Racing pilots need a small four-rotor aircraft that they fly through a live camera while a second camera records each lap. It is an FPV racing quadcopter for 127 mm (5-inch) propellers. It flies outdoors in dry weather, over grass and dust, and it crashes often. Beside the track, pilots have hex keys but no soldering iron; standard motors and boards must fit as spares, which they solder in at home. We will build 200 a year.

The pack is strapped on with a 20 mm strap and has an XT60 plug. Each propeller has an M5 bore and a 7 mm hub, and takes 0.08 N m at 29,000 rpm. Control is by 2.4 GHz radio and video by 5.8 GHz.

The maker is a small drone workshop that prints, mills, bends and welds sheet, assembles boards, moulds, turns, routes and cuts by laser. Trade suppliers cast, forge, stamp and extrude for it, and sell it stock, electronics and fasteners.

| Item | Target or limit |
|---|---|
| Supply | 14.8 V pack, 200 g with strap |
| Load at each rotor | 12 N upward |
| Rise of a rotor under that load | 1 mm at most |
| Full-throttle lift | at least 6 times flying weight |
| Mass with recording camera, without pack and propellers | 420 g at most |
| Size in the same state | 230 × 230 × 110 mm at most |
| Recording camera | 38 mm cube, 74 g, looking 45° up, in and out by hand |
| Flight camera | 19 mm square, M2 side threads, tilt 20 to 60° |
| Board fixing | M3 on a 30.5 mm square |
| Motor fixing | four M3 on a 16 × 19 mm cross |
| Broken rotor support | replaced without soldering |

## Design

**What the propellers and the pack demand**

The craft weighs about 410 g (391 g of pieces, the rest wires and small parts on the boards), plus 200 g of pack and strap and some 15 g of propellers: 6.1 N. Six times that is 37 N, or 9.2 N a rotor. The frame case is harsher, with 12 N at every rotor at once.

At 14.8 V, a motor of 2450 rpm per volt idles at 36,000 rpm, and 29,000 takes 11.8 V. The other 3 V must cover all resistance under load, the pack's included, which has to be tested. Its torque constant is 60 / (2π × 2450) = 0.0039 N m/A. The propeller's 0.08 N m therefore takes 21 A, and 30 A gives 0.117 N m.

**Where the rotors stand**

The arms lie 43° off the nose on a 225 mm motor diagonal. Neighbouring rotors are then at least 2 × 112.5 × sin 43° = 153 mm apart, so the blades clear each other by 26 mm.

| Choice | Taken | Alternative | Why it loses |
|---|---|---|---|
| Motor diagonal | 225 mm | 200 mm | the rotor axis comes 62.4 mm from the front standoff; the blade reaches 63.5 mm |
| Frame | four bolted arms | one-piece plate | one broken arm scraps the plate and strips the boards |
| Pack | underneath | under the recording camera | the craft is already 101 mm high, so a pack over 9 mm thick breaks the limit |
| Drive | direct outrunner | geared inner-rotor motor | direct drive already gives the torque; gears add mass and dust trouble |
| Recording camera | soft pocket | screwed clamp | needs a tool to free the camera |
| Frame sheet | carbon-fibre laminate | phenolic laminate | at 7 GPa it would let a rotor rise 6.5 mm; carbon conducts and shadows aerials, which stays open; see the check |

**Holding an arm that will break**

Each 5 mm arm is clamped between a 4 mm main plate and a 2 mm clamp plate by M3 bolts at 11 and 36 mm from the centre. The bolts run into press nuts in the main plate. Two frame bolts and four motor screws free an arm, and the motor stays wired.

The main plate supports the arm out to 40.7 mm, so the thrust's lever is 71.8 mm and its moment 860 N mm. At the outer bolt hole 7.4 mm of width remains: 860 / (7.4 × 5² / 6) = 28 MPa. The root pulls on its bolt with 12 × 71.8 / 29.7 = 29 N. Across the root nuts the main plate sees about 2 × 41 N × 21.7 mm on 68 mm³, or 26 MPa, if the clamp plate gives no help. Carbon laminate breaks in bending at about 500 MPa along its fibres, and at some 110 MPa at 45° to them, as across the root nuts; the rest is there for crashes. Arms are cut lengthwise along the weave, main and clamp plates with the nose at 45° to it, so the fibres run within 2° of every arm.

**Twenty millimetres between decks**

A 19 mm camera with rounded edges sweeps 19.6 mm as it tilts, so the standoffs are 20 mm long. Two clips on the front pair hold it by its side threads. A notch in the top plate clears the lens by 0.9 mm at 60°.

The speed controller and the flight controller share this height. Each post is a bare M3 screw locked to the deck, so spares with plain M3 holes fit; a 4 mm sleeve round it would need holes of 4.2 mm, and of 5 mm with grommets. The boards lie between silicone rings. The top nut is run down until it is level with the screw's end, which presses the silicone by a tenth; nothing else keeps the nut from crushing it. The flight controller can touch the screws, so its gyro may feel the frame there. The lower board sits 4.2 mm above the deck, which lets a 2 mm strap pass beneath it. The root bolts end 0.5 mm below the deck, clear of the strap.

**A motor that comes apart**

The stator is 22 × 6 mm, with a 0.2 mm gap to fourteen magnets. Two 684 bearings are pressed into the base. The shaft slides through them and is held by an M2 screw and washer, so the bell lifts off for cleaning. Thrust passes from the cap through the shaft's pressed and bonded pin (12 N on 42 mm², or 0.3 MPa) to the M2 screw (12 N on 2.1 mm², or 6 MPa), washer, lower bearing and base shoulder. Torque passes from magnets to flux ring, cap and the clamped propeller seat, not through the shaft.

**Materials and processes at 200 craft a year**

| Pieces | Material | Process and what it asks |
|---|---|---|
| Arms, main, clamp and top plates | carbon-fibre laminate | routed, with the dust drawn off, as it harms lungs and shorts boards; flat outlines with rounded inside corners |
| Battery pad | EPDM rubber | laser-cut, self-adhesive |
| Motor base, end ring | aluminium 6061-T6 | turned; both bearing seats in one chucking; base feet then milled |
| Bell cap | aluminium 7075-T6 | turned with its stud, windows milled |
| Flux ring | mild steel S235 | turned; steel carries the magnets' flux |
| Shaft | stainless steel 420 | turned, hardened, ground in one holding |
| Camera mount | TPU | moulded along the lens, with draft; screw holes drilled |
| Camera brackets, antenna holder | PETG | printed; slit, as PETG stretches little |
| Boards | FR4 | etched, placed, reflowed, then varnished but for pads and plugs |

Wound stators, magnets, bearings, standoffs, cameras, radios, plugs and fasteners are bought.

**Wires that must survive the crash**

Three 20 AWG leads run along each arm in a flat sleeve and pass outside the posts to the nearest pads. Two 14 AWG leads carry the pack current. A cable tie holds them and the capacitor to the main plate, to take a tug on the plug before the solder does. The flight camera's wires have a loop for the whole tilt. No wire goes to the top plate.

**Building it and opening it**

1. Press nuts, stack screws and standoffs go into the main plate, then arms and clamp plate.
2. Motors are built and balanced apart, then screwed on.
3. The speed controller is fitted and soldered, and the flight controller goes on top.
4. The flight camera and antenna holder slide down the standoffs.
5. The camera mount is screwed to the top plate, and both go on with four screws.

Removing those four screws exposes the flight controller's plugs and pads from above. The speed controller lies under it, so soldering a motor there means lifting the flight controller off first.

**Check against the brief**

| Target | Verdict |
|---|---|
| 14.8 V, 200 g pack | met; 20 mm strap passes between the posts' dampers, 23.5 mm apart |
| 12 N at each rotor | met in steady thrust by calculation, at 28 MPa in the arm and 26 MPa in the main plate |
| Rotor rise 1 mm | met by calculation at 0.8 mm; to be measured |
| Lift 6 times weight | to be tested; an estimated 38 N gives 6.2 in bursts; missed once the current is eased back to 60 A, as 30 N gives 4.9 |
| 420 g | not shown yet: the estimate is 410 g, with only 10 g in hand; to be weighed |
| 230 × 230 × 110 mm | met: 203 × 192 × 101 mm |
| Recording camera | 38 mm pocket at 45° met; hand force to be tested |
| Flight camera | met: 19 mm between the clips, 20 to 60° |
| Motor fixing | met: M3 slots reach from 8 to 9.5 mm off the axis |
| Propeller, M5, 7 mm hub | fits: the stud is 14 mm long, the nut 4.2 mm; but it needs an 8 mm spanner and pilots have hex keys, so one must come with each craft |
| Board fixing | met at 30.5 mm, for spares with plain M3 holes too; the nuts' squeeze on the silicone has to be tested, as has the gyro's noise, since a plain hole leaves no room for silicone round the screw |
| Arm change without soldering | met: six screws |
| 200 a year | process route suits it, but hardening, grinding, anodising and blackening need a firm outside the brief's list; not costed |

The rise sets the frame's sheet and thicknesses. Carbon laminate has about 60 GPa along its fibres. The arm, held by its root bolt and the main plate's edge, gives 12 × 71.8² × 101.5 / (3 × 60,000 × 104) = 0.34 mm. The main plate carries each arm's moment on a strip some 20 mm wide. This moment grows from nothing at the edge to 1220 N mm at the root bolt and 1350 N mm at the centre, and adds (1220² × 29.7 / 3 + 1285² × 11) / (12 × 60,000 × 107) = 0.43 mm. Together that is 0.8 mm, without the clamp plate's help. Arms of 4 mm under a 3 mm main plate would give 1.7 mm in carbon, and 14 mm in phenolic at 7 GPa.

Also open:
- Carbon conducts, so the boards and the capacitor's legs must be varnished (not in the model yet), and the speed controller stands clear of the deck. Carbon also shadows the aerials. They stand behind the top plate and rise above it, but the range with the nose toward the pilot has to be tested.
- Four motors at 21 A draw 84 A through a plug rated at 60 A continuous and 120 A in bursts, so full throttle must stay brief. The flight controller eases the current back to 60 A before the plug overheats; the time allowed has to be tested, and long climbs miss the lift target. Either the buyer accepts six times in bursts only, or craft and pack need a plug and leads for 84 A. Pack current goes with the cube of rotor speed and lift with its square, so 60 A leaves 38 × (60 / 84)^(2/3) = 30 N.
- There is no fuse, as on other such racers: one that blew in flight would drop the craft. Only pulling the plug isolates it, so the instructions must tell pilots to do that first after every crash. A short can burn the pack before then; the buyer has to be asked about this.
- The motors are open, and grit can enter the 0.2 mm gap. Running over dust has to be tested; if a rotor jams, the cap's windows need a mesh.

I won't release the craft until a first one has passed every test and measurement named above, and the buyer has answered on plug and fuse.

design.py (build123d, millimetres) builds the pieces and their assembly, and ends with product, the parts list, where each made piece names the folder of its shop programs. Its other words: bodies: what moves as one, the first standing still; joins: how the copies of a body hold; joints: a tree, each at 0 in the pose drawn; holds_by: the pair that keeps a setting, or hand, or load; flexible: thin and springy; cables: drawn only; order: each copy with the way it comes from, and how far; show: about six seconds of the product at work; in_place: wound, tied or threaded where it sits; yearly: how many are made in a year; spec: the ratings, loads, sizes and flows of such a product; drives: what moves each axis; tools: tool points with their payload; balances: it walks, flies, swims or balances; tolerances: datums, sizes and fits that matter, by piece. Part 1 of 2:

FILE: design.py
"""5-inch FPV racing quadcopter: skeleton carbon frame, four outrunners, two-board stack, 45 degree action camera mount."""

import math

from build123d import *


# ---------------------------------------------------------------- frame (x forward, y left)
WHEELBASE = 225
ARM_ANGLE = 43  # off the nose: a slightly stretched X
ARM_R = WHEELBASE / 2
M3_HEAD = 1.65
M3_CLEAR = 3.2
CLAMP_T, ARM_T, MAIN_T, TOP_T = 2, 5, 4, 2  # a rotor rises 0.8 under 12 N
STANDOFF_D, STANDOFF_L, STANDOFF_TAP = 5, 20, 8
PAD_SIZE, PAD_T = (35, 28, 4), 3  # the pack's seat: the bolt heads lie 1.85 down in its holes
HEAD_BORE, ROOT_SINK = 6.2, 0.5  # so sunk, the four root bolts take 2.4 of thread and end under the deck
Z_CLAMP = PAD_T
Z_ARM = Z_CLAMP + CLAMP_T
Z_MAIN = Z_ARM + ARM_T
Z_DECK = Z_MAIN + MAIN_T
Z_TOP = Z_DECK + STANDOFF_L
Z_ROOF = Z_TOP + TOP_T
FRONT_POST = (39, 16)
REAR_POST = (-32.5, 12)
FRONT_LOBE, REAR_LOBE, BOLT_LOBE = 5, 4.5, 4.7
OUTER_BOLT = 36  # along the arm
INNER_BOLT = 11  # along the arm
ROOT_W, ROOT_GAP, ROOT_R = 12, 0.1, 1.5  # the mitred roots meet under the main plate
WAIST_W, WAIST_AT, WAIST_R = 9.8, 58, 400
TIP_LOBE = (10.5, 10.6, 4.5)  # beyond the motor's axis, to each side, radius
MOTOR_CROSS = (19, 16)  # standard motor face: four M3 on a 16 x 19 cross
MOTOR_TURN = 45  # the leads leave between two feet
MOTOR_RELIEF = 7  # under the shaft's screw
NUT_D, NUT_H, NUT_SHANK_H = 6.3, 1.5, 1.4  # M3 broaching nut for laminate
NUT_POCKET, NUT_HOLE, NUT_PRESS = 6.5, 4.2, 0.08  # its 4.7 straight knurl cuts splines in the hole and bears 1.5 N m; drawn plain
DECK_EDGE = 0.4  # eased for the pack's strap
SINK_D, SINK_IN = 6.8, 1  # ISO 10642 M3, sunk so far that an M3 x 20 stands 17 above the deck
DECK_WINDOW = (25, 9, 11, 3)  # from the centre, length, width, corner
CENTRE_HOLE = 6
TOP_WINDOW = (17, 10, 16, 3)  # from the centre, length, width, corner
TOP_SLOT = (26.5, 3, 26)  # from the centre, width, length

# ---------------------------------------------------------------- motor (z from the top of the arm)
BELL_D = 27.5
RING_BORE = 25.6
GLUE_PLAY = 0.04
END_Z, RING_Z, CAP_Z = 3.1, 4.6, 11.3
END_BORE, END_EDGE = 23.6, 0.3
RIM_TOP, RIM_EDGE, RIM_ROUND = 13.3, 1, 1.3
DOME_R, DOME_TOP = 5.2, 14.7
SEAT_D, SEAT_Z, SEAT_BLEND = 8.4, 15.8, 1.6
STUD_D, STUD_PITCH, STUD_TOP, STUD_THREAD, STUD_EDGE = 5, 0.8, 29.8, 10, 0.6  # standard propeller seat, M5
CAP_FLOOR, CAP_FLAT_R, CAP_EAVE, CAP_BORE = 13.1, 5.5, 12.4, 24.2  # underside of the cap
LIP_Z = 9.7  # lips that space the magnets
WINDOWS, WINDOW_R, WINDOW_BULGE = 6, 1.2, 11
WINDOW_CORNERS = ((12, -23), (11.9, 16), (5.2, 17))  # radius and angle of a window's three corners
BELL_TURN = 34
MAGNETS, MAGNET_W, MAGNET_PLAY = 14, 4.2, 0.1
TEETH, STATOR_D, STATOR_H, STATOR_Z, AIR_GAP = 12, 22, 6, 5.1, 0.2  # 2206 stator
YOKE_D, TOOTH_W, SHOE_T, SLOT_GAP = 12.8, 1.7, 0.8, 1.4
COIL_FROM, COIL_PITCH, COIL_TURNS, COIL_RISE = 6.6, 0.85, 4, 1.1
FOOT_T, FOOT_R, FOOT_BAY = 3, 3, (7.2, 3.6)
FOOT_FLAT_R, FOOT_FALL = 11.2, 25  # beyond this radius the feet fall away under the bell, by this angle
TUBE_D, TUBE_SHOULDER = 10.6, 12
BEARING_BORE, BEARING_D, BEARING_W = 4, 9, 4  # 684ZZ
BEARING_Z, BEARING_LAND, BEARING_SEAT = (1.5, 8.5), 8, BEARING_D - 0.01  # seats N7
SEAT_BAND = [-0.009, 0.006]  # the limits of 9 N7, from the seat as drawn
TUBE_TOP = BEARING_Z[1] + BEARING_W
COLLAR_D, PIN_D, PIN_L = 5.4, 3, 4.5
PIN_PRESS, PIN_GRIP, PIN_PLAY = 0.012, 2.2, 0.02  # a light press in the thick hub only; inside the stud the pin is bonded and strains nothing
STUD_ROOT = 0.3
PIN_REAM, PIN_DRILL, PIN_PILOT = 4.9, 5.4, 2.85
SHAFT_TAP, SHAFT_DRILL, WASHER_T = 5.6, 6.8, 0.3  # M2
SHAFT_END = BEARING_Z[0] - 0.1  # the washer seats on the shaft, so that the screw doesn't load the balls
JOURNAL_D = BEARING_BORE - 0.008  # g6: the bell slides in and out by hand; its unbalance turns with the inner rings, so only the outer ones are tight
LEAD_IN, SEAT_LEAD = 0.3, 0.2
KEY_R, KEY_W, KEY_H, KEY_PLAY = 6.6, 2.4, 0.8, 0.1  # a key under the stator and a notch in the base turn the phase tails to the lead bay
PUTTY_W, PUTTY_H, PUTTY_IN = 0.7, 4, 4  # 8 mg, pressed in from the inside; its place and amount differ from bell to bell
PROP_NUT_Z, PROP_FLANGE, PROP_NUT_H = 26.6, 10.7, 4.2  # parked on the stud's end; on a 7 mm hub it runs down until its insert locks
LEAD_D, LEAD_PITCH, LEAD_Z, TAIL_R = 1.8, 1.9, 1.25, 8.6  # 20 AWG motor leads
SLEEVE_W, SLEEVE_H, SLEEVE_L, SLEEVE_END, SLEEVE_RISE = 8.5, 3.6, 47.5, 95.5, 4
BOOT_W, BOOT_H, BOOT_L, BOOT_END = 6.4, 2.5, 5, 101.8

# ---------------------------------------------------------------- board stack
STACK = 30.5  # standard flight stack, M3
BOARD_T, BOARD_R = 1.6, 3
ESC_L, ESC_W, ESC_TAB = 38, 41, (6.5, 20)
PHASE_PITCH, PHASE_Y, PHASE_PAD, PHASE_HOLE = 4, 18.4, 3.2, 2
BATTERY_PAD, BATTERY_HOLE = (-22, 6.5), 4
CAP_PAD, CAP_HOLE = (-23, 1.75), 0.8
FC_W = 37.5
FC_PADS, FC_PAD_PITCH, FC_PAD_Y = 8, 2.6, -16.2
FC_PAD_HOLE = 0.9
# Each post is a bare M3 screw locked to the deck by a nut, so that spares with plain M3 holes fit.
# The boards lie between silicone rings, under a lock nut.
DECK_NUT_H = 1.5
SQUEEZE = 0.9  # the silicone is drawn as the nut presses it once it is level with the screw's end
DAMPER_D, DAMPER_H, RING_H, TOP_RING_H, SPACER_H = 7, 3 * SQUEEZE, 2 * SQUEEZE, 1 * SQUEEZE, 1
Z_POST = Z_DECK + DECK_NUT_H
Z_ESC = Z_POST + DAMPER_H  # a strap of 20 x 2 passes between the posts, on a flush deck and 1.2 under the board's lowest parts
Z_RINGS = Z_ESC + BOARD_T + SPACER_H
Z_FC = Z_RINGS + 2 * RING_H
CPU_AT, CPU_W, CPU_H = (0, -4), 10, 1.5  # LQFP-64
SOCKET_H, SOCKET_L, PLUG_L = 2.9, 4.2, 1.8  # JST SH, 1 mm pitch
HARNESS_AT, CAMERA_SOCKET_AT, RECEIVER_SOCKET_AT = (15, -3.5), (15, 6.5), (-16.5, -5)  # mouths
CAPACITOR_D, CAPACITOR_L, CAPACITOR_X = 8, 12, -28
BAND_BORE, BAND_T, BAND_L, BAND_FLAT = 7.6, 1, 4, 0.2  # cushions the capacitor and keeps the warm battery leads off its can
BAND_R = CAPACITOR_D / 2 + BAND_T
CAPACITOR_Z, CAPACITOR_LEG = Z_DECK + BAND_R - BAND_FLAT, (1.3, 2.5)
BATTERY_LEAD_D, BATTERY_LEAD_Y = 3.4, 5.9  # 14 AWG, on the band's shoulders
BATTERY_LEAD_Z = CAPACITOR_Z + math.sqrt((BAND_R + BATTERY_LEAD_D / 2) ** 2 - BATTERY_LEAD_Y ** 2)
TIE_W, TIE_T, TIE_HEAD = 2.5, 1, (5, 3.6, 4.7)  # standard 2.5 mm cable tie
TIE_HOLE = (-30.3, BATTERY_LEAD_Y + (BATTERY_LEAD_D + TIE_T) / 2)
TAPE_T = 0.8
VTX_AT, VTX_SIZE, VTX_STRIP = (-0.5, -6), (20, 18, 3), 5  # on the flight controller; a bare strip on the right carries pads and antenna socket
COAX_AT, COAX_H = (-1.5, -6.3), 2.2  # U.FL, from the transmitter's middle
RECEIVER_AT, RECEIVER_SIZE = (-27.5, 0), (16, 11, 3.2)  # on the antenna holder's shelf, 2.5 clear of each boss
PLUG_AT, PLUG_HEADING, PLUG_DROOP = (-53.3, -7.4, Z_DECK + 5), 216, 8
PLUG_SIZE, PLUG_PITCH, PLUG_CUP = (15.5, 15.6, 8.2), 7.2, 3  # XT60

# ---------------------------------------------------------------- flight camera and its brackets
CAMERA_AT, CAMERA_TILT = (31.5, 0, Z_DECK + STANDOFF_L / 2), 40
CAMERA_W, CAMERA_DEPTH = 19, 7  # standard micro camera, M2 side threads
LENS_D, LENS_REACH = 10, 14.5
CAMERA_TAP = 4.5
SLEEVE_BORE, SLIT_W = STANDOFF_D - 0.03, 1  # TPU stretches over a standoff; PETG is reamed and slit, and slides on with some 15 N
BRACKET_D, BRACKET_LIFT, CHEEK_T, CHEEK_R = (7.6, 7.2), 2, 2, 4

# ---------------------------------------------------------------- antenna holder
HOLDER_H, HOLDER_D, HOLDER_BAR = 6, 8, (-38.5, 4)
HOLDER_BORE = STANDOFF_D - 0.1  # slit too: the two clips grip with some 25 N
SHELF_END, SHELF_T = -24.5, 1.2
AERIAL_FOOT, AERIAL_RISE, AERIAL_SPLAY = (-37.6, 12.6), 55, 27
AERIAL_D, AERIAL_L, AERIAL_SOCKET, AERIAL_SEAT, AERIAL_SOCKET_D = 3.6, 19.5, 9, 3.5, 6.3
ANTENNA_X, ANTENNA_LEAN, ANTENNA_COLLAR = -44.5, 20, (12, 7)
ANTENNA_D, ANTENNA_H, ANTENNA_STEM = 11, 6.5, 4
COAX_MOUTH = 0.6  # no sharp edge where the antenna's lead enters
SOCKET_PLAY = 0.3  # TPU grips aerial tubes and antenna; PETG would crack, so they are glued in

# ---------------------------------------------------------------- action camera and its mount (z along the lens, from the mount's back)
MOUNT_TILT = 45
MOUNT_AT = (-14.7, 0, Z_ROOF + 16)
CUBE_W, CUBE_R, CUBE_BACK, CUBE_FACE = 38, 6.5, 6.5, 42  # GoPro Session
BEZEL_W, GLASS_W = 30, 25
# The mount is TPU 95A. The camera goes in and out through the front, by hand, as the rim stretches: a thumb moves a tab aside with some 25 N.
DRAFT = 0.6
POCKET_W = CUBE_W + 0.1  # at the camera's back
GRIP = 0.3  # the four tabs, and a rib behind each, are drawn so far into the camera
LUG_T, THUMB_HOLE = 3, 30  # four square-faced corner lugs behind the camera; a thumb pushes it out between them
SLEEVE_OUT, SLEEVE_CORNER, MOUNT_L = 44.6, 7, 44.5
HORN_H, HORN_FROM, HORN_RAMP, HORN_WALL = 3, 10, 4.5, 2
TAB_REACH, TAB_TIP, TAB_ROOT, TAB_ROUND, TAB_LEAD = 15.8, 9, 14, 2, 1.8
SHUT_OFF = 3  # the ribs widen toward the back, as the mould's halves shut on each other along their flanks
TAB_Z = CUBE_FACE - GRIP
RIB_FOOT = TAB_ROOT + 2 * (TAB_Z - CUBE_BACK) * math.tan(math.radians(SHUT_OFF))
SIDE_WINDOW = (21.3, 29.5, 28, 4.5)  # middle along the lens, length, height, corner
BUTTON_WINDOW = (28, 16)  # over the shutter button
FOOT_H, MOUNT_FOOT_R, FOOT_BORE, FOOT_SINK = 5.7, 5.3, 6.2, 1.7
LEG_SWEEP, LEG_EDGE, FRONT_EDGE = 12, 2.6, 1
LEG_UNDERCUT = (16.5, 3.6)  # the legs draw in to the top plate's edge: half width there, height
LEG_HOLLOW, LEG_WALL = [(24.5, 13.6, 2), (39, 15.8, 3)], 3
REAR_SCREW, HEEL_X, SOLE_T = (8.3, 6.5), 11.8, 2  # two nuts trapped in the heel
TRAP_W, HEEL_HOLLOW = 5.5, 3.5

MIN = (Align.CENTER, Align.CENTER, Align.MIN)
MAX = (Align.CENTER, Align.CENTER, Align.MAX)
CORNERS = [(-1, -1), (1, -1), (1, 1), (-1, 1)]  # rotors 1 to 4: rear right, front right, front left, rear left


def polar(r, angle):
    return (r * math.cos(math.radians(angle)), r * math.sin(math.radians(angle)))


def turned(point, angle):
    c, s = polar(1, angle)
    return (point[0] * c - point[1] * s, point[0] * s + point[1] * c)


def pair(point):
    return [(point[0], -point[1]), (point[0], point[1])]


def four(point):
    return [(a * point[0], b * point[1]) for a, b in CORNERS]


def both_sides(discs):
    """The left half of an outline, from nose to tail, and its mirror image."""
    return discs + [(x, -y, r) for x, y, r in reversed(discs) if y]


def belt(discs):
    """A face whose outline runs anticlockwise round discs (x, y, radius) and straight between them; a negative radius is a hollow."""
    runs = []
    for (x0, y0, r0), (x1, y1, r1) in zip(discs, discs[1:] + discs[:1]):
        way = math.atan2(y1 - y0, x1 - x0) + math.asin((r0 - r1) / math.hypot(x1 - x0, y1 - y0))
        out = Vector(math.sin(way), -math.cos(way))
        runs.append((Vector(x0, y0) + out * r0, Vector(x1, y1) + out * r1))
    with BuildSketch(mode=Mode.PRIVATE) as outline:
        with BuildLine():
            for (start, end), (following, _) in zip(runs, runs[1:] + runs[:1]):
                Line(start, end)
                TangentArc(end, following, tangent=end - start)
        make_face()
    return outline.sketch


def section(points):
    """A half section (radius, height) for a revolve about z."""
    with BuildSketch(Plane.XZ, mode=Mode.PRIVATE) as half:
        Polygon(*points, align=None)
    return half.sketch


OUTER_BOLTS, INNER_BOLTS = four(polar(OUTER_BOLT, ARM_ANGLE)), four(polar(INNER_BOLT, ARM_ANGLE))
ARM_BOLTS = OUTER_BOLTS + INNER_BOLTS
STACK_POSTS = four((STACK / 2, STACK / 2))
STANDOFFS = pair(FRONT_POST) + pair(REAR_POST)
MOTOR_TAPS = [polar(MOTOR_CROSS[k % 2] / 2, 90 * k) for k in range(4)]
PHASE_PADS = [(a * PHASE_PITCH * (2.5 - k), b * PHASE_Y) for a, b in CORNERS for k in range(3)]
FC_PAD_X = [(k - (FC_PADS - 1) / 2) * FC_PAD_PITCH for k in range(FC_PADS)]


def make_arm():
    """Two arms lie as cut and two turned over, so that the bulge faces nose or tail; the slots take the same motor on either face."""
    edge = ROOT_GAP + ROOT_R
    side = ROOT_W / 2 - ROOT_R
    sin, cos = polar(1, ARM_ANGLE)[::-1]
    root = [turned(p, -ARM_ANGLE) for p in ((edge, (side + edge * sin) / cos), (edge, edge), ((side + edge * cos) / sin, edge))]
    reach, spread, lobe = TIP_LOBE
    with BuildPart() as arm:
        with BuildSketch():
            add(belt([
                *[(*p, ROOT_R) for p in root],
                (WAIST_AT, -WAIST_W / 2 - WAIST_R, -WAIST_R),
                (ARM_R - 28, -35.6, -30),
                (ARM_R - 7.3, -7.3, 4.8),  # bulge round the inner motor screw
                (ARM_R + 0.5, -18.7, -8),
                (ARM_R + reach, -spread, lobe),
                (ARM_R + reach + 10.8, 0, -10),  # notch between the lobes
                (ARM_R + reach, spread, lobe),
                (ARM_R - 1.7, 25.9, -15),
                (ARM_R - 3, -9.4, 20),
                (ARM_R - 33, 55.2, -50),
                (WAIST_AT, WAIST_W / 2 + WAIST_R, -WAIST_R),
            ]))
            with Locations((ARM_R, 0)), PolarLocations(sum(MOTOR_CROSS) / 4, 4, MOTOR_TURN):
                SlotCenterToCenter((MOTOR_CROSS[0] - MOTOR_CROSS[1]) / 2, M3_CLEAR, mode=Mode.SUBTRACT)
        extrude(amount=ARM_T)
        with Locations((INNER_BOLT, 0), (OUTER_BOLT, 0)):
            Hole(M3_CLEAR / 2)
        with Locations((ARM_R, 0)):
            Hole(MOTOR_RELIEF / 2)
    return arm.part


def make_main_plate():
    x, y = polar(OUTER_BOLT, ARM_ANGLE)
    at, length, width, corner = DECK_WINDOW
    with BuildPart() as plate:
        with BuildSketch():
            add(belt(both_sides([
                (45.3, 0, -12), (*FRONT_POST, FRONT_LOBE), (36, 26.3, -5), (x, y, BOLT_LOBE), (10.7, 31.3, -12),
                (-10.7, 31.3, -12), (-x, y, BOLT_LOBE), (-33.2, 20.2, -3), (*REAR_POST, REAR_LOBE), (-43, 0, -10),
            ])))
            with Locations((at, 0), (-at, 0)):
                RectangleRounded(length, width, corner, mode=Mode.SUBTRACT)
        extrude(amount=MAIN_T)
        chamfer(plate.faces().sort_by(Axis.Z)[-1].outer_wire().edges(), DECK_EDGE)
        Hole(CENTRE_HOLE / 2)
        with Locations(*STANDOFFS, *pair(TIE_HOLE)):
            Hole(M3_CLEAR / 2)
        with Locations(*[(*p, MAIN_T) for p in ARM_BOLTS]):
            CounterBoreHole(NUT_HOLE / 2, NUT_POCKET / 2, NUT_H)  # press nuts lie flush
        with Locations(*[Location((*p, SINK_IN), (180, 0, 0)) for p in STACK_POSTS]):
            Cylinder(SINK_D / 2 + 0.2, SINK_IN, align=MIN, mode=Mode.SUBTRACT)
            CounterSinkHole(M3_CLEAR / 2, SINK_D / 2, counter_sink_angle=90)
    return plate.part


def make_clamp_plate():
    x, y = polar(OUTER_BOLT, ARM_ANGLE)
    lobe = ROOT_W / 2 - 0.2
    with BuildPart() as plate:
        with BuildSketch():
            add(belt(both_sides([
                (31, 5, -13), (x, y, lobe), (7.5, 32.3, -14),
                (-7.5, 32.3, -14), (-x, y, lobe), (-31, 5, -13),
            ])))
        extrude(amount=CLAMP_T)
        Hole(CENTRE_HOLE / 2)
        with Locations(*OUTER_BOLTS):
            Hole(M3_CLEAR / 2)
        with Locations(*[Location((*p, 0), (180, 0, 0)) for p in INNER_BOLTS]):
            CounterBoreHole(M3_CLEAR / 2, HEAD_BORE / 2, ROOT_SINK)
    return plate.part


def make_battery_pad():
    with BuildPart() as pad:
        with BuildSketch():
            RectangleRounded(*PAD_SIZE)
        extrude(amount=PAD_T)
        with Locations(*INNER_BOLTS):
            Hole(HEAD_BORE / 2)
    return pad.part


def make_top_plate():
    with BuildPart() as plate:
        with BuildSketch():
            add(belt(both_sides([
                (38.3, 3.7, -7), (*FRONT_POST, FRONT_LOBE), (-12, 165.2, -150), (*REAR_POST, REAR_LOBE), (-49.5, 0, -15),
            ])))
            with Locations((TOP_WINDOW[0], 0)):
                RectangleRounded(*TOP_WINDOW[1:], mode=Mode.SUBTRACT)
            with Locations((TOP_SLOT[0], 0)):
                SlotOverall(TOP_SLOT[2], TOP_SLOT[1], rotation=90, mode=Mode.SUBTRACT)
        extrude(amount=TOP_T)
        with Locations(*STANDOFFS, *pair(REAR_SCREW)):
            Hole(M3_CLEAR / 2)
    return plate.part


def make_standoff():
    with BuildPart() as standoff:
        Cylinder(STANDOFF_D / 2, STANDOFF_L, align=MIN)
        chamfer(standoff.edges().filter_by(GeomType.CIRCLE), LEAD_IN)
        Hole(2.5 / 2)  # tap drill
        with Locations((0, 0, STANDOFF_L), Location((0, 0, 0), (180, 0, 0))):
            Cylinder(3 / 2, STANDOFF_TAP, align=MAX, mode=Mode.SUBTRACT)  # M3
    return standoff.part


# ================================================================ motor
def foot_height(r):
    return FOOT_T - (r - FOOT_FLAT_R) * math.tan(math.radians(FOOT_FALL))


def make_motor_base():
    bay, bay_r = FOOT_BAY
    seat, land, c = BEARING_SEAT / 2, BEARING_LAND / 2, LEAD_IN
    lower, upper = BEARING_Z[0] + BEARING_W, BEARING_Z[1]
    with BuildPart() as base:
        with BuildSketch():
            add(belt([disc for k in range(4) for disc in ((*polar(MOTOR_CROSS[0] / 2, 90 * k), FOOT_R), (*turned((bay, bay), 90 * k), -bay_r))]))
        extrude(amount=FOOT_T)
        revolve(section([(FOOT_FLAT_R, FOOT_T), (BELL_D / 2, foot_height(BELL_D / 2)), (BELL_D / 2, FOOT_T)]), mode=Mode.SUBTRACT)
        Cylinder(TUBE_SHOULDER / 2, STATOR_Z, align=MIN)
        Cylinder((TUBE_D - GLUE_PLAY) / 2, TUBE_TOP, align=MIN)
        chamfer(base.edges().group_by(Axis.Z)[-1], c)
        revolve(section([(0, 0), (seat + c, 0), (seat, c), (seat, lower), (land, lower), (land, upper), (seat, upper),
                         (seat, TUBE_TOP - SEAT_LEAD), (seat + SEAT_LEAD, TUBE_TOP), (0, TUBE_TOP)]), mode=Mode.SUBTRACT)
        with Locations(*MOTOR_TAPS):
            Cylinder(3 / 2, FOOT_T, align=MIN, mode=Mode.SUBTRACT)  # M3
        with BuildSketch():
            with PolarLocations(KEY_R + KEY_W / 2, 1, 180 - MOTOR_TURN):
                SlotCenterToCenter(KEY_W, KEY_W)
        extrude(amount=STATOR_Z, mode=Mode.SUBTRACT)  # notch for the stator's key
    return base.part


def cap_window():
    with BuildSketch(mode=Mode.PRIVATE) as window:
        with BuildLine():
            corners = [polar(*c) for c in WINDOW_CORNERS]
            for a, b in zip(corners, corners[1:] + corners[:1]):
                RadiusArc(a, b, -WINDOW_BULGE)
        make_face()
        fillet(window.vertices(), WINDOW_R)
    return window.sketch


def make_bell_cap():
    rim, spigot, stud = BELL_D / 2, (RING_BORE - GLUE_PLAY) / 2, STUD_D / 2
    pin, pilot = PIN_D / 2, PIN_PILOT / 2
    with BuildPart() as cap:
        with BuildSketch(Plane.XZ):
            with BuildLine():
                RadiusArc((DOME_R, DOME_TOP), (SEAT_D / 2, SEAT_Z), SEAT_BLEND)
                Line((SEAT_D / 2, SEAT_Z), (stud + STUD_ROOT, SEAT_Z))
                RadiusArc((stud + STUD_ROOT, SEAT_Z), (stud, SEAT_Z + STUD_ROOT), STUD_ROOT)
                Polyline((stud, SEAT_Z + STUD_ROOT), (stud, STUD_TOP - STUD_EDGE), (stud - STUD_EDGE, STUD_TOP), (0, STUD_TOP),
                         (0, CAP_FLOOR + PIN_DRILL + pilot * math.tan(math.radians(20))), (pilot, CAP_FLOOR + PIN_DRILL), (pilot, CAP_FLOOR + PIN_REAM),
                         (pin, CAP_FLOOR + PIN_REAM), (pin, CAP_FLOOR + LEAD_IN), (pin + LEAD_IN, CAP_FLOOR), (CAP_FLAT_R, CAP_FLOOR),
                         (CAP_BORE / 2, CAP_EAVE), (CAP_BORE / 2, LIP_Z), (spigot - LEAD_IN, LIP_Z), (spigot, LIP_Z + LEAD_IN), (spigot, CAP_Z),
                         (rim, CAP_Z), (rim, RIM_TOP - RIM_EDGE))
                RadiusArc((rim, RIM_TOP - RIM_EDGE), (rim - RIM_EDGE, RIM_TOP), -RIM_ROUND)
                Line((rim - RIM_EDGE, RIM_TOP), (DOME_R, DOME_TOP))
            make_face()
        revolve()
        with BuildSketch(Plane.XY.offset(CAP_EAVE - 1)):
            with PolarLocations(0, WINDOWS):
                add(cap_window())
        extrude(amount=SEAT_Z - CAP_EAVE + 1, mode=Mode.SUBTRACT)
        with Locations((0, 0, STATOR_Z + STATOR_H + MAGNET_PLAY)), PolarLocations(spigot, MAGNETS):
            Box(4, MAGNET_W + MAGNET_PLAY, 2, align=MAX, mode=Mode.SUBTRACT)  # leaves a lip between each two magnets
    return cap.part


def make_flux_ring():
    with BuildPart() as ring:
        with Locations((0, 0, RING_Z)):
            Cylinder(BELL_D / 2, CAP_Z - RING_Z, align=MIN)
            Hole(RING_BORE / 2)
        chamfer([e for e in ring.edges().filter_by(GeomType.CIRCLE) if e.radius < BELL_D / 2 - 0.1], LEAD_IN)
    return ring.part


def make_end_ring():
    rim, spigot, bore = BELL_D / 2, (RING_BORE - GLUE_PLAY) / 2, END_BORE / 2
    with BuildPart() as ring:
        revolve(section([(bore, END_Z), (rim - END_EDGE, END_Z), (rim, END_Z + END_EDGE), (rim, RING_Z), (spigot, RING_Z), (spigot, STATOR_Z), (bore, STATOR_Z)]))
    return ring.part


def make_motor_shaft():
    journal, pin, tip, c, low = JOURNAL_D / 2, (PIN_D + PIN_PRESS) / 2, (PIN_D - PIN_PLAY) / 2, LEAD_IN, SHAFT_END
    step, top = CAP_FLOOR + PIN_GRIP, CAP_FLOOR + PIN_L
    with BuildPart() as shaft:
        revolve(section([(1, low), (journal - c, low), (journal, low + c), (journal, TUBE_TOP), (COLLAR_D / 2, TUBE_TOP), (COLLAR_D / 2, CAP_FLOOR), (pin, CAP_FLOOR),
                         (pin, step), (tip, step), (tip, top - c), (tip - c, top), (0, top),
                         (0, low + SHAFT_DRILL + 0.3), (0.8, low + SHAFT_DRILL), (0.8, low + SHAFT_TAP), (1, low + SHAFT_TAP)]))
    return shaft.part


def make_magnet():
    """Seven with north inside and seven with south inside alternate round each bell."""
    with BuildPart() as magnet:
        with BuildSketch(Plane.XY.offset(STATOR_Z)):
            Circle((RING_BORE - GLUE_PLAY) / 2)
            Circle(STATOR_D / 2 + AIR_GAP, mode=Mode.SUBTRACT)
            Rectangle(BELL_D, MAGNET_W, align=(Align.MIN, Align.CENTER), mode=Mode.INTERSECT)
        extrude(amount=STATOR_H)
    return magnet.part


def make_balancing_putty():
    """Pressed between two magnets, against the flux ring."""
    with BuildPart() as putty:
        with BuildSketch(Plane.XY.offset((STATOR_Z + LIP_Z - PUTTY_H) / 2)):
            Circle(RING_BORE / 2)
            Circle(STATOR_D / 2 + 2 * AIR_GAP, mode=Mode.SUBTRACT)
            Rectangle(BELL_D, PUTTY_W, rotation=180 / MAGNETS, align=(Align.MIN, Align.CENTER), mode=Mode.INTERSECT)
        extrude(amount=PUTTY_H)
    return putty.part


def make_stator_core():
    with BuildPart() as core:
        with BuildSketch(Plane.XY.offset(STATOR_Z)):
            Circle(STATOR_D / 2)
            Circle(STATOR_D / 2 - SHOE_T, mode=Mode.SUBTRACT)
            with PolarLocations(STATOR_D / 2, TEETH, 180 / TEETH):
                Rectangle(4 * SHOE_T, SLOT_GAP, mode=Mode.SUBTRACT)
            with PolarLocations(0, TEETH):
                Rectangle(STATOR_D / 2 - SHOE_T / 2, TOOTH_W, align=(Align.MIN, Align.CENTER))
            Circle(YOKE_D / 2)
            Circle(TUBE_D / 2, mode=Mode.SUBTRACT)
        extrude(amount=STATOR_H)
        chamfer(core.edges().filter_by(GeomType.CIRCLE).group_by(SortBy.RADIUS)[0], 0.2)
        with BuildSketch(Plane.XY.offset(STATOR_Z)):
            with Locations((-KEY_R, 0)):
                Circle(KEY_W / 2 - KEY_PLAY)
            Circle(YOKE_D / 2 - KEY_PLAY, mode=Mode.INTERSECT)
        extrude(amount=-KEY_H)  # key, part of the slot insulation
    return core.part


def make_stator_winding():
    with BuildPart() as coil:
        for k in range(COIL_TURNS):  # each layer fills its share of the slot
            r = COIL_FROM + k * COIL_PITCH
            width, height = 2 * r * math.tan(math.pi / TEETH) - 0.3, STATOR_H + 2 * COIL_RISE - 0.2 * (COIL_TURNS - 1 - k)
            with BuildSketch(Plane((r, 0, STATOR_Z + STATOR_H / 2), (0, 1, 0), (1, 0, 0))):
                RectangleRounded(width, height, 1.4 + 0.15 * k)
            extrude(amount=COIL_PITCH)
        with Locations((0, 0, STATOR_Z)):
            Box(STATOR_D, TOOTH_W, STATOR_H, align=MIN, mode=Mode.SUBTRACT)
    with BuildPart() as winding:
        with PolarLocations(0, TEETH):
            add(coil.part)
        with BuildSketch(Plane.XY.offset(STATOR_Z - 1)):  # links from coil to coil
            Circle(COIL_FROM + 0.7)
            Circle(COIL_FROM + 0.1, mode=Mode.SUBTRACT)
        extrude(amount=0.6)
        with Locations(*[(-TAIL_R, k * LEAD_PITCH, LEAD_Z - 0.5) for k in (-1, 0, 1)]):
            Cylinder(0.4, STATOR_Z - LEAD_Z + 0.3, align=MIN)  # the three phase tails
    return winding.part


def make_bearing_outer():
    with BuildPart() as ring:
        Cylinder(BEARING_D / 2, BEARING_W, align=MIN)
        chamfer(ring.edges().filter_by(GeomType.CIRCLE), 0.15)
        Hole(2.9)
        with Locations((0, 0, 0), (0, 0, BEARING_W)):
            Cylinder(3.8, 0.6, mode=Mode.SUBTRACT)  # the shields lie below the faces
    return ring.part


def make_bearing_inner():
    with BuildPart() as ring:
        Cylinder(2.8, BEARING_W, align=MIN)
        Hole(BEARING_BORE / 2)
        chamfer(ring.edges().filter_by(GeomType.CIRCLE).group_by(SortBy.RADIUS)[0], 0.15)
    return ring.part


def make_prop_nut():
    with BuildPart() as nut:
        with BuildSketch():
            RegularPolygon(8 / 2, 6, major_radius=False)
        extrude(amount=PROP_NUT_H)
        revolve(section([(0, 0), (4.7, 0), (4.7, 2.6), (3.9, 3.1), (3.9, PROP_NUT_H - 0.2), (3.7, PROP_NUT_H), (0, PROP_NUT_H)]), mode=Mode.INTERSECT)
        revolve(section([(0, 0), (PROP_FLANGE / 2 - 0.2, 0), (PROP_FLANGE / 2, 0.2), (PROP_FLANGE / 2, 0.9), (3.9, 1.6), (0, 1.6)]))
        with Locations((0, 0, PROP_NUT_H)):
            CounterBoreHole(STUD_D / 2, 3.5, PROP_NUT_H - (STUD_TOP - PROP_NUT_Z))
    return nut.part


def make_prop_nut_insert():
    with BuildPart() as ring:
        with Locations((0, 0, STUD_TOP - PROP_NUT_Z)):
            Cylinder(3.5, 1.2, align=MIN)
            Hole(1.9)
        fillet(ring.edges().group_by(Axis.Z)[-1], 0.3)
    return ring.part


def flat_tube(width, height, wall, length):
    with BuildPart() as tube:
        with BuildSketch(Plane.YZ):
            SlotOverall(width, height)
            SlotOverall(width - 2 * wall, height - 2 * wall, mode=Mode.SUBTRACT)
        extrude(amount=-length)
    return tube.part


def make_lead_sleeve():
    return flat_tube(SLEEVE_W, SLEEVE_H, 0.5, SLEEVE_L)


def make_lead_boot():
    return flat_tube(BOOT_W, BOOT_H, 0.3, BOOT_L)


# ================================================================ boards and what hangs on them
def make_speed_controller():
    with BuildPart() as board:
        with BuildSketch() as outline:
            RectangleRounded(ESC_L, ESC_W, BOARD_R)
            with Locations((-ESC_L / 2, 0)):
                Rectangle(2 * ESC_TAB[0], ESC_TAB[1])  # battery tab
            fillet([v for v in outline.vertices() if abs(abs(v.Y) - ESC_TAB[1] / 2) < 0.01], 1.5)
        extrude(amount=BOARD_T)
        for places, d in ((STACK_POSTS, M3_CLEAR), (PHASE_PADS, PHASE_HOLE), (pair(BATTERY_PAD), BATTERY_HOLE), (pair(CAP_PAD), CAP_HOLE)):
            with Locations(*places):
                Hole(d / 2)
    return board.part


def make_flight_controller():
    with BuildPart() as board:
        with BuildSketch():
            RectangleRounded(FC_W, FC_W, BOARD_R)
        extrude(amount=BOARD_T)
        with Locations(*STACK_POSTS):
            Hole(M3_CLEAR / 2)
        with Locations(*[(x, FC_PAD_Y) for x in FC_PAD_X]):
            Hole(FC_PAD_HOLE / 2)
    return board.part


def make_processor():
    with BuildPart() as chip:
        Box(CPU_W, CPU_W, CPU_H, align=MIN)
        chamfer(chip.edges().filter_by(Axis.Z), 0.4)
        with PolarLocations(CPU_W / 2, 4):
            Box(2, 7.8, 0.3, align=MIN)  # a row of sixteen pins
    return chip.part


def socket(ways):
    """JST SH side-entry header with its plug in; the mouth is at x = 0 and faces +x."""
    with BuildPart() as part:
        Box(SOCKET_L, ways + 2, SOCKET_H, align=(Align.MAX, Align.CENTER, Align.MIN))
        with Locations((0, 0, SOCKET_H / 2)):
            Box(PLUG_L, ways + 1, SOCKET_H - 0.8, align=(Align.MIN, Align.CENTER, Align.CENTER))
        with Locations((PLUG_L - 0.4, 0, SOCKET_H / 2)):
            Box(0.8, ways + 1.8, 1.2)  # grip ears
    return part.part


def make_harness_socket():
    return socket(8)


def make_camera_socket():
    return socket(3)


def make_receiver_socket():
    return socket(4)


def make_solder_joint():
    """The tinned end of a motor lead in its pad."""
    with BuildPart() as joint:
        with BuildSketch(Plane.XZ):
            with BuildLine():
                Polyline((0, 1.5), (0, -BOARD_T), (PHASE_HOLE / 2 - 0.02, -BOARD_T), (PHASE_HOLE / 2 - 0.02, 0), (PHASE_PAD / 2, 0))
                TangentArc((0, 1.5), (PHASE_PAD / 2, 0), tangent=(1, 0))
            make_face()
        revolve()
    return joint.part


def make_capacitor():
    """Lies on the main plate along -x; its clipped legs are turned up to take two limp wires from the speed controller."""
    reach, tip = CAPACITOR_LEG
    with BuildPart() as capacitor:
        with BuildSketch(Plane.YZ):
            Circle(CAPACITOR_D / 2)
        extrude(amount=-CAPACITOR_L)
        fillet(capacitor.edges().filter_by(GeomType.CIRCLE), 0.6)
        for _, y in pair(CAP_PAD):
            with BuildLine(Plane.XZ.offset(-y)):
                FilletPolyline((0, 0), (reach, 0), (reach, tip), radius=0.8)
            with BuildSketch(Plane((0, y, 0), z_dir=(1, 0, 0))):
                Circle(0.3)
            sweep()
    return capacitor.part


def make_capacitor_band():
    """Stretched over the can, and flattened on the deck by the tie."""
    with BuildPart() as band:
        with BuildSketch(Plane.YZ):
            Circle(BAND_R)
            Circle(BAND_BORE / 2, mode=Mode.SUBTRACT)
        extrude(amount=BAND_L / 2, both=True)
        split(bisect_by=Plane.XY.offset(BAND_FLAT - BAND_R))
    return band.part


def make_cable_tie():
    """Draws battery leads and capacitor down on the main plate; the head is underneath. Across is x here, and up is y."""
    corner = 0.3
    side = [(TIE_HOLE[1] - TIE_T / 2 - corner, Z_MAIN + corner, corner), (BATTERY_LEAD_Y, BATTERY_LEAD_Z, BATTERY_LEAD_D / 2)]
    bundle = side + [(0, CAPACITOR_Z, BAND_R)] + [(-x, y, r) for x, y, r in reversed(side)]
    with BuildPart() as tie:
        with BuildSketch():
            add(belt([(x, y, r + TIE_T) for x, y, r in bundle]))
            add(belt(bundle), mode=Mode.SUBTRACT)
        extrude(amount=TIE_W / 2, both=True)
        with Locations((0, Z_MAIN)):
            Box(*TIE_HEAD, align=(Align.CENTER, Align.MAX, Align.CENTER))
    return tie.part


def module(size, strip):
    """A small radio board with its screening can, which leaves a strip bare on the right."""
    with BuildPart() as part:
        with BuildSketch():
            RectangleRounded(size[0], size[1], 1)
        extrude(amount=1)
        with BuildSketch():
            with Locations((0, (strip - 1) / 2)):
                RectangleRounded(size[0] - 2, size[1] - 1 - strip, 0.5)
        extrude(amount=size[2])
    return part.part


def make_video_transmitter():
    board, edge = module(VTX_SIZE, VTX_STRIP), -VTX_SIZE[1] / 2
    with BuildPart() as transmitter:
        add(board)
        with Locations((*COAX_AT, 1)):
            Cylinder(1.1, COAX_H, align=MIN)  # antenna socket with its plug on
        with Locations((6.5, edge + 3.2, 1)):
            Box(3.2, 1.6, 1.4, align=MIN)  # tantalum capacitor
        with Locations((2.5, edge + 3.2, 1)), GridLocations(1.3, 0, 3, 1):
            Box(0.8, 1.6, 0.7, align=MIN)
        with Locations((0, edge + 0.7, 1)), GridLocations(FC_PAD_PITCH, 0, 7, 1):
            Box(1.9, 1.4, 0.15, align=MIN)  # pads along the edge
    return transmitter.part


def make_receiver():
    return module(RECEIVER_SIZE, 1)


def tape(length, width):
    with BuildPart() as pad:
        Box(length, width, TAPE_T, align=MIN)
    return pad.part


def make_transmitter_tape():
    return tape(CPU_W, CPU_W)


def make_receiver_tape():
    return tape(RECEIVER_SIZE[1] - 1, RECEIVER_SIZE[1] - 1)


def make_battery_plug():
    """XT60 male, from its back at x = 0 to its mouth."""
    length, width, height = PLUG_SIZE
    with BuildPart() as plug:
        with BuildSketch(Plane.YZ) as outside:
            Rectangle(width, height)
            chamfer(outside.vertices().group_by(Axis.X)[0], 2.5)  # the key on the minus side
            fillet(outside.vertices(), 0.6)
        extrude(amount=length)
        with BuildSketch(Plane.YZ.offset(length)) as mouth:
            Rectangle(width - 1.8, height - 1.8)
            chamfer(mouth.vertices().group_by(Axis.X)[0], 2)
        extrude(amount=-length / 2, mode=Mode.SUBTRACT)
        with BuildSketch(Plane.YZ):
            with GridLocations(PLUG_PITCH, 0, 2, 1):
                Circle(2.1)
        extrude(amount=length / 2, mode=Mode.SUBTRACT)
    return plug.part


def make_plug_pin():
    with BuildPart() as pin:
        with BuildSketch():
            Polygon((-PLUG_CUP, 1.8), (-PLUG_CUP, 2.1), (PLUG_SIZE[0] / 2, 2.1), (PLUG_SIZE[0] / 2, 1.75), (PLUG_SIZE[0] - 2, 1.75),
                    (PLUG_SIZE[0] - 1, 1), (PLUG_SIZE[0] - 1, 0), (0, 0), (0, 1.8), align=None)
        revolve(axis=Axis.X)
    return pin.part


def make_cup_sleeve():
    with BuildPart() as sleeve:
        with BuildSketch(Plane.YZ):
            Circle(2.5)
            Circle(2.1, mode=Mode.SUBTRACT)
        extrude(amount=-PLUG_CUP - 2)
    return sleeve.part


# ================================================================ flight camera
def make_flight_camera():
    """Looks along +x; the origin is on its tilt axis."""
    with BuildPart() as camera:
        Box(CAMERA_DEPTH, CAMERA_W, CAMERA_W)
        fillet(camera.edges().filter_by(Axis.Y), 1.2)
        with BuildSketch():
            front = CAMERA_DEPTH / 2
            Polygon((0, 0), (0, 6.5), (front + 2, 6.5), (front + 2, 5.6), (front + 3.6, 5.6), (front + 3.6, 4), (LENS_REACH - 5, 4), (LENS_REACH - 4.5, LENS_D / 2),
                    (LENS_REACH - 0.4, LENS_D / 2), (LENS_REACH, LENS_D / 2 - 0.4), (LENS_REACH, 3.6), (LENS_REACH - 1, 3.6), (LENS_REACH - 1, 0), align=None)
        revolve(axis=Axis.X)  # holder, lock ring and M8 lens barrel
        with BuildSketch(Plane.YZ.offset(LENS_REACH - 5)):
            with PolarLocations(LENS_D / 2, 18):
                Rectangle(0.6, 0.6, rotation=45)
        extrude(amount=3, mode=Mode.SUBTRACT)  # focusing grip
        with BuildSketch(Plane.YZ.offset(front)):
            with GridLocations(CAMERA_W - 4.6, CAMERA_W - 4.6, 2, 2):
                Circle(1.4)
        extrude(amount=0.7)  # bosses of the case screws
        with Locations((-front, CAMERA_SOCKET_AT[1], 3)):
            Box(SOCKET_H, 5, 6, align=(Align.MAX, Align.CENTER, Align.CENTER))  # three-way socket and plug
        with Locations(*[Plane((0, side * CAMERA_W / 2, 0), z_dir=(0, side, 0)) for side in (-1, 1)]):
            Cylinder(1, CAMERA_TAP, align=MAX, mode=Mode.SUBTRACT)  # M2
    return camera.part


def make_flight_camera_lens():
    with BuildPart() as lens:
        with BuildSketch():
            with BuildLine():
                Polyline((LENS_REACH - 0.1, 0), (LENS_REACH - 1, 0), (LENS_REACH - 1, 3.6), (LENS_REACH - 0.8, 3.6))
                TangentArc((LENS_REACH - 0.1, 0), (LENS_REACH - 0.8, 3.6), tangent=(0, 1))
            make_face()
        revolve(axis=Axis.X)
    return lens.part


def make_left_bracket():
    """Slides down the left front standoff, whose foot is the origin."""
    pivot, middle = CAMERA_AT[0] - FRONT_POST[0], STANDOFF_L / 2
    inside = CAMERA_W / 2 - FRONT_POST[1]
    lower, upper = (d / 2 for d in BRACKET_D)
    with BuildPart() as bracket:
        revolve(section([(0, BRACKET_LIFT), (lower, BRACKET_LIFT), (lower, middle - 0.5), (upper - 0.2, middle), (upper, middle + 0.4), (upper, STANDOFF_L), (0, STANDOFF_L)]))
        with BuildSketch(Plane.XZ.offset(-inside)) as cheek:
            Polygon((-1.5, 0), (-1.5, STANDOFF_L), (-5.5, STANDOFF_L), (pivot - CHEEK_R - 0.6, middle), (-5.5, 0), align=None)
            fillet(cheek.vertices().sort_by(Axis.X)[0], CHEEK_R)
        extrude(amount=-CHEEK_T)
        with BuildSketch(Plane.XY.offset(BRACKET_LIFT)):
            Polygon((-4, inside + CHEEK_T), (-1.5, inside + CHEEK_T), (0, -2), (-2.5, -1), align=None)  # web
        extrude(amount=STANDOFF_L - BRACKET_LIFT)
        Hole(SLEEVE_BORE / 2)
        Box(lower + 1, SLIT_W, STANDOFF_L, align=(Align.MAX, Align.CENTER, Align.MIN), mode=Mode.SUBTRACT)  # slit, toward the tail
        with Locations(Plane((pivot, inside + CHEEK_T, middle), z_dir=(0, 1, 0))):
            Hole(1.1, CHEEK_T)
    return bracket.part


def make_right_bracket():
    left = make_left_bracket()
    with BuildPart() as bracket:
        add(mirror(left, Plane.XZ, mode=Mode.PRIVATE))
    return bracket.part


# ================================================================ antennas
def aerial_plane(side):
    """On the underside of the holder, looking up a receiver aerial."""
    flat, rise = polar(1, AERIAL_RISE)
    back, out = polar(flat, AERIAL_SPLAY)
    return Plane((AERIAL_FOOT[0], side * AERIAL_FOOT[1], 0), z_dir=(-back, side * out, rise))


def antenna_plane():
    return Plane((ANTENNA_X, 0, 0), z_dir=(-polar(1, ANTENNA_LEAN)[1], 0, polar(1, ANTENNA_LEAN)[0]))


def make_antenna_holder():
    collar_d, collar_h = ANTENNA_COLLAR
    with BuildPart() as holder:
        with BuildSketch():
            with Locations(*pair(REAR_POST)):
                Circle(HOLDER_D / 2)
            with Locations((HOLDER_BAR[0] + 0.5, 0)):
                SlotOverall(2 * REAR_POST[1] + HOLDER_BAR[1], HOLDER_BAR[1], rotation=90)
        extrude(amount=HOLDER_H)
        with Locations((HOLDER_BAR[0], 0)):
            Box(SHELF_END - HOLDER_BAR[0], RECEIVER_SIZE[1], SHELF_T, align=(Align.MIN, Align.CENTER, Align.MIN))  # the receiver's shelf
        for plane, d, length in ((antenna_plane(), collar_d, collar_h), *[(aerial_plane(side), AERIAL_SOCKET_D, AERIAL_SOCKET) for side in (-1, 1)]):
            with BuildSketch(plane.offset(-d / 2)):
                Circle(d / 2)
            extrude(amount=d / 2 + length)
        split(bisect_by=Plane.XY)
        with Locations(*[(*p, HOLDER_H) for p in pair(REAR_POST)]):
            Cylinder(REAR_LOBE + 0.3, HOLDER_H, align=MIN, mode=Mode.SUBTRACT)  # room for the top plate
            Hole(HOLDER_BORE / 2)
        with Locations(*pair((REAR_POST[0], REAR_POST[1] - HOLDER_D / 2))):
            Box(SLIT_W, HOLDER_D / 2, HOLDER_H, align=MIN, mode=Mode.SUBTRACT)  # slits, toward the middle
        with Locations(antenna_plane()):
            Cylinder((ANTENNA_STEM + SOCKET_PLAY) / 2, 3 * collar_h, mode=Mode.SUBTRACT)
        chamfer(holder.edges(Select.LAST).filter_by(GeomType.ELLIPSE), COAX_MOUTH)
        with Locations(*[aerial_plane(side).offset(AERIAL_SOCKET) for side in (-1, 1)]):
            CounterBoreHole(1, (AERIAL_D + SOCKET_PLAY) / 2, AERIAL_SOCKET - AERIAL_SEAT, AERIAL_SOCKET + 2)
    return holder.part


def make_aerial_tube():
    with BuildPart() as tube:
        Cylinder(AERIAL_D / 2, AERIAL_L, align=MIN)
        fillet(tube.edges().group_by(Axis.Z)[-1], 1.4)
        Cylinder(1, AERIAL_L - 1.5, align=MIN, mode=Mode.SUBTRACT)
    return tube.part


def make_video_antenna():
    with BuildPart() as antenna:
        Cylinder(ANTENNA_D / 2, ANTENNA_H, align=MIN)
        fillet(antenna.edges().group_by(Axis.Z)[-1], 1.2)
        Cylinder(ANTENNA_STEM / 2, ANTENNA_COLLAR[1] - 1, align=MAX)
    return antenna.part


# ================================================================ action camera and mount
MOUNT_PLACE = Location(MOUNT_AT, (0, 90 - MOUNT_TILT, 0))
ROOF = MOUNT_PLACE.inverse() * Location((0, 0, Z_ROOF))  # the top plate's upper face, seen from the mount
MOUNT_HOLES = [(p, M3_CLEAR + 0.2, FOOT_H - FOOT_SINK) for p in pair(FRONT_POST)] + [(p, M3_CLEAR, SOLE_T) for p in pair(REAR_SCREW)]  # place, diameter, depth


def drawn_in(half, z):
    """Half a width that is half at z = 0, after its draft."""
    return half - z * math.tan(math.radians(DRAFT))


def leg_sweep():
    """The centre (x, z) of the sweep from the sleeve's floor into the foot, with the top plate at z = 0."""
    edge = Vector(MOUNT_AT[0], MOUNT_AT[2] - Z_ROOF) + Vector(*polar(SLEEVE_OUT / 2, MOUNT_TILT - 90))
    off_floor, height = Vector(*polar(1, MOUNT_TILT + DRAFT - 90)), FOOT_H + LEG_SWEEP
    return Vector(edge.X + (LEG_SWEEP - (height - edge.Y) * off_floor.Y) / off_floor.X, height)


def leg_slope():
    """Along it the left leg draws in to the top plate's edge, at z = 0."""
    half, (width, height) = SLEEVE_OUT / 2, LEG_UNDERCUT
    corner = Vector(MOUNT_AT[0] + (MOUNT_AT[2] - Z_ROOF) * math.tan(math.radians(MOUNT_TILT)), width, 0)
    return Plane(corner, z_dir=(Vector(FRONT_POST[0] - 4, half - 0.6, 0) - corner).cross(Vector(0, half - width, height)))

def mount_leg():
    """The left leg, standing on the top plate at z = 0."""
    half, back = SLEEVE_OUT / 2, Vector(MOUNT_AT[0], MOUNT_AT[2] - Z_ROOF)
    along, down, off_floor = Vector(*polar(1, MOUNT_TILT)), Vector(*polar(1, MOUNT_TILT - 90)), Vector(*polar(1, MOUNT_TILT + DRAFT - 90))
    edge, centre = back + down * half, leg_sweep()
    heel, toe = back - down * (back.Y / down.Y), FRONT_POST[0] + MOUNT_FOOT_R + 2
    front, (square, lean) = back + along * MOUNT_L, polar(1, DRAFT)
    outward = Vector(lean * along.X, square, lean * along.Y)
    flank = Plane((back.X, half, back.Y), x_dir=outward.cross(Vector(0, 0, 1)), z_dir=Vector(0, 0, 1) - outward * outward.Z)  # its y = 0 is the sleeve's side
    foot = flank.to_local_coords(Vector(*FRONT_POST, 0))
    with BuildPart() as leg:
        with BuildSketch(Plane.XZ):
            with BuildLine():
                Polyline((centre.X, FOOT_H), (toe, FOOT_H), (toe, 0), heel, back + down * (half - 6), front + down * (half - 6), front + down * drawn_in(half, MOUNT_L), centre - off_floor * LEG_SWEEP)
                RadiusArc(centre - off_floor * LEG_SWEEP, (centre.X, FOOT_H), -LEG_SWEEP)
            make_face()
        extrude(amount=-half - 2)
        with BuildSketch(flank):
            add(belt([(foot.X, foot.Y, MOUNT_FOOT_R), (centre.X - back.X - 2, -5.5, 5.5), (0, -5.5, 5.5), (0, foot.Y - 2, MOUNT_FOOT_R)]))
        extrude(amount=2 * MOUNT_L, both=True, mode=Mode.INTERSECT)
        floor = Plane((edge.X, 0, edge.Y), z_dir=(off_floor.X, 0, off_floor.Y)).offset(-0.1)
        rims = [e for e in leg.edges().filter_by(Axis.Y, reverse=True) if all(v.Z > FOOT_H - 0.1 and floor.to_local_coords(Vector(v)).Z > 0 for v in e.vertices())]
        fillet(rims, LEG_EDGE)
        split(bisect_by=leg_slope())
    return leg.part


def leg_hollow():
    """Cored into the left leg from behind, up to a wall's thickness off the sweep."""
    centre = leg_sweep()
    with BuildPart() as hollow:
        with BuildSketch():
            add(belt(LEG_HOLLOW))
        extrude(amount=CUBE_FACE - LEG_SWEEP, taper=DRAFT)
        with Locations(ROOF * Location((centre.X, 0, centre.Y), (90, 0, 0))):
            Cylinder(LEG_SWEEP + LEG_WALL, SLEEVE_OUT, mode=Mode.SUBTRACT)
    return hollow.part


def mount_heel():
    """Between the legs, standing on the top plate at z = 0: a sole, and over it two nut traps and a hollow, all open to the front."""
    flare = HEEL_X * math.tan(math.radians(2 * DRAFT))
    with BuildPart() as heel:
        with Locations((HEEL_X, 0)):
            Box(HEEL_X, 2 * (FRONT_POST[1] - LEG_WALL), HEEL_X, align=(Align.MAX, Align.CENTER, Align.MIN))
        with BuildSketch(Plane.XY.offset(SOLE_T)):
            for y, width in ((-REAR_SCREW[1], TRAP_W), (0, HEEL_HOLLOW), (REAR_SCREW[1], TRAP_W)):
                with Locations((0, y)):
                    Polygon((0, -width / 2), (HEEL_X, -width / 2 - flare), (HEEL_X, width / 2 + flare), (0, width / 2), align=None)
        extrude(amount=HEEL_X, mode=Mode.SUBTRACT)
    return heel.part


def camera_pocket():
    """Open to the front, where it flares into the two horns."""
    with BuildPart() as pocket:
        for level, half in ((CUBE_BACK, POCKET_W / 2), (MOUNT_L, drawn_in(POCKET_W / 2, CUBE_BACK - MOUNT_L)), (MOUNT_L + HORN_H, SLEEVE_OUT / 2 - HORN_WALL)):
            with BuildSketch(Plane.XY.offset(level)):
                RectangleRounded(2 * half, 2 * half, CUBE_R + half - POCKET_W / 2)
        loft(ruled=True)
    return pocket.part


def rib_outline():
    """A rib, seen from the middle of the pocket."""
    with BuildSketch(Plane.YZ, mode=Mode.PRIVATE) as outline:
        Polygon((-RIB_FOOT / 2, CUBE_BACK), (RIB_FOOT / 2, CUBE_BACK), (TAB_ROOT / 2, TAB_Z), (-TAB_ROOT / 2, TAB_Z), align=None)
    return outline.sketch


def camera_ribs():
    """Four ribs that rise toward their tabs."""
    wall = POCKET_W / 2 + 1
    crest = CUBE_W / 2 - GRIP
    with BuildPart() as rib:
        with BuildSketch(Plane.XZ):
            Polygon((drawn_in(crest, CUBE_BACK - TAB_Z), CUBE_BACK), (wall, CUBE_BACK), (wall, TAB_Z), (crest, TAB_Z), align=None)
        extrude(amount=RIB_FOOT, both=True)
        extrude(rib_outline(), amount=SLEEVE_OUT, mode=Mode.INTERSECT)
        with BuildSketch(Plane.XY.offset(TAB_Z)) as tab:
            Polygon((TAB_REACH, -TAB_TIP / 2), (crest, -TAB_ROOT / 2), (wall, -TAB_ROOT / 2), (wall, TAB_ROOT / 2), (crest, TAB_ROOT / 2), (TAB_REACH, TAB_TIP / 2), align=None)
            fillet(tab.vertices().group_by(Axis.X)[0], TAB_ROUND)
        extrude(amount=MOUNT_L - TAB_Z)
        split(bisect_by=Plane((TAB_REACH + TAB_LEAD, 0, MOUNT_L), z_dir=(1, 0, -1)))  # lead-in
    with BuildPart() as ribs:
        with PolarLocations(0, 4):
            add(rib.part)
    return ribs.part


def mount_back():
    """The opening behind the camera, which leaves a lug in each corner."""
    with BuildPart() as opening:
        with BuildSketch():
            RectangleRounded(POCKET_W + 0.4, POCKET_W + 0.4, CUBE_R)
        extrude(amount=CUBE_BACK - LUG_T, taper=DRAFT)
        with BuildSketch(Plane.XY.offset(CUBE_BACK - LUG_T)):
            Circle(THUMB_HOLE / 2)
            with PolarLocations(0, 2, 0, 180):
                Rectangle(POCKET_W + 0.2, RIB_FOOT + 1)
        extrude(amount=LUG_T)
    return opening.part


def make_camera_mount(drilled=True):
    half, top = SLEEVE_OUT / 2, MOUNT_L + HORN_H
    leg, heel, hollow, pocket, ribs, back = mount_leg(), mount_heel(), leg_hollow(), camera_pocket(), camera_ribs(), mount_back()
    with BuildPart() as mount:
        with BuildSketch() as outside:
            Rectangle(SLEEVE_OUT, SLEEVE_OUT)
            fillet(outside.vertices().group_by(Axis.X)[0], SLEEVE_CORNER)
            fillet(outside.vertices().group_by(Axis.X)[-1], 2 * LEG_EDGE)
        extrude(amount=top, taper=DRAFT)
        for plane, far in ((Plane.XZ, half + HORN_RAMP + 1), (Plane.YZ, HORN_FROM)):  # leaves the two upper corners standing proud of the lens
            with BuildSketch(plane):
                Polygon((HORN_RAMP - HORN_FROM, MOUNT_L), (far - HORN_RAMP, MOUNT_L), (far, top), (far, top + 1), (-HORN_FROM, top + 1), (-HORN_FROM, top), align=None)
            extrude(amount=SLEEVE_OUT, both=True, mode=Mode.SUBTRACT)
        add([ROOF * leg, ROOF * mirror(leg, Plane.XZ, mode=Mode.PRIVATE)])
        on_rim = lambda p: p.Z > MOUNT_L - 0.01 and p.X < half and (max(abs(p.X), abs(p.Y)) > drawn_in(half, p.Z) - 0.01 or min(abs(p.X), abs(p.Y)) > half - SLEEVE_CORNER)
        fillet([e for e in mount.edges() if all(on_rim(e @ t) for t in (0, 0.5, 1))], FRONT_EDGE)
        add(ROOF * heel)
        split(bisect_by=Plane.XY)
        add([pocket, back, hollow, mirror(hollow, Plane.XZ, mode=Mode.PRIVATE)], mode=Mode.SUBTRACT)
        add(ribs)
        with BuildSketch(Plane.XZ):
            with Locations((0, SIDE_WINDOW[0])):
                RectangleRounded(SIDE_WINDOW[2], SIDE_WINDOW[1], SIDE_WINDOW[3])
        extrude(amount=SLEEVE_OUT, both=True, mode=Mode.SUBTRACT)
        with Locations(Plane((-half, 0, BUTTON_WINDOW[0]), z_dir=(-1, 0, 0))):
            Hole(BUTTON_WINDOW[1] / 2, half)
        with Locations(*[ROOF * Location((*p, FOOT_H - FOOT_SINK)) for p in pair(FRONT_POST)]):
            Cylinder(FOOT_BORE / 2, FOOT_H, align=MIN, mode=Mode.SUBTRACT)
        for place, d, depth in MOUNT_HOLES * drilled:
            with Locations(ROOF * Location(place)):
                Cylinder(d / 2, depth, align=MIN, mode=Mode.SUBTRACT)
    return mount.part


def cube_window(width):
    """The lens window: square, with one corner cut off for the microphone."""
    with BuildSketch(mode=Mode.PRIVATE) as window:
        Rectangle(width, width)
        chamfer(window.vertices().sort_by(Axis((0, 0, 0), (1, 1, 0)))[0], width / 6)
        fillet(window.vertices(), width / 8)
    return window.sketch
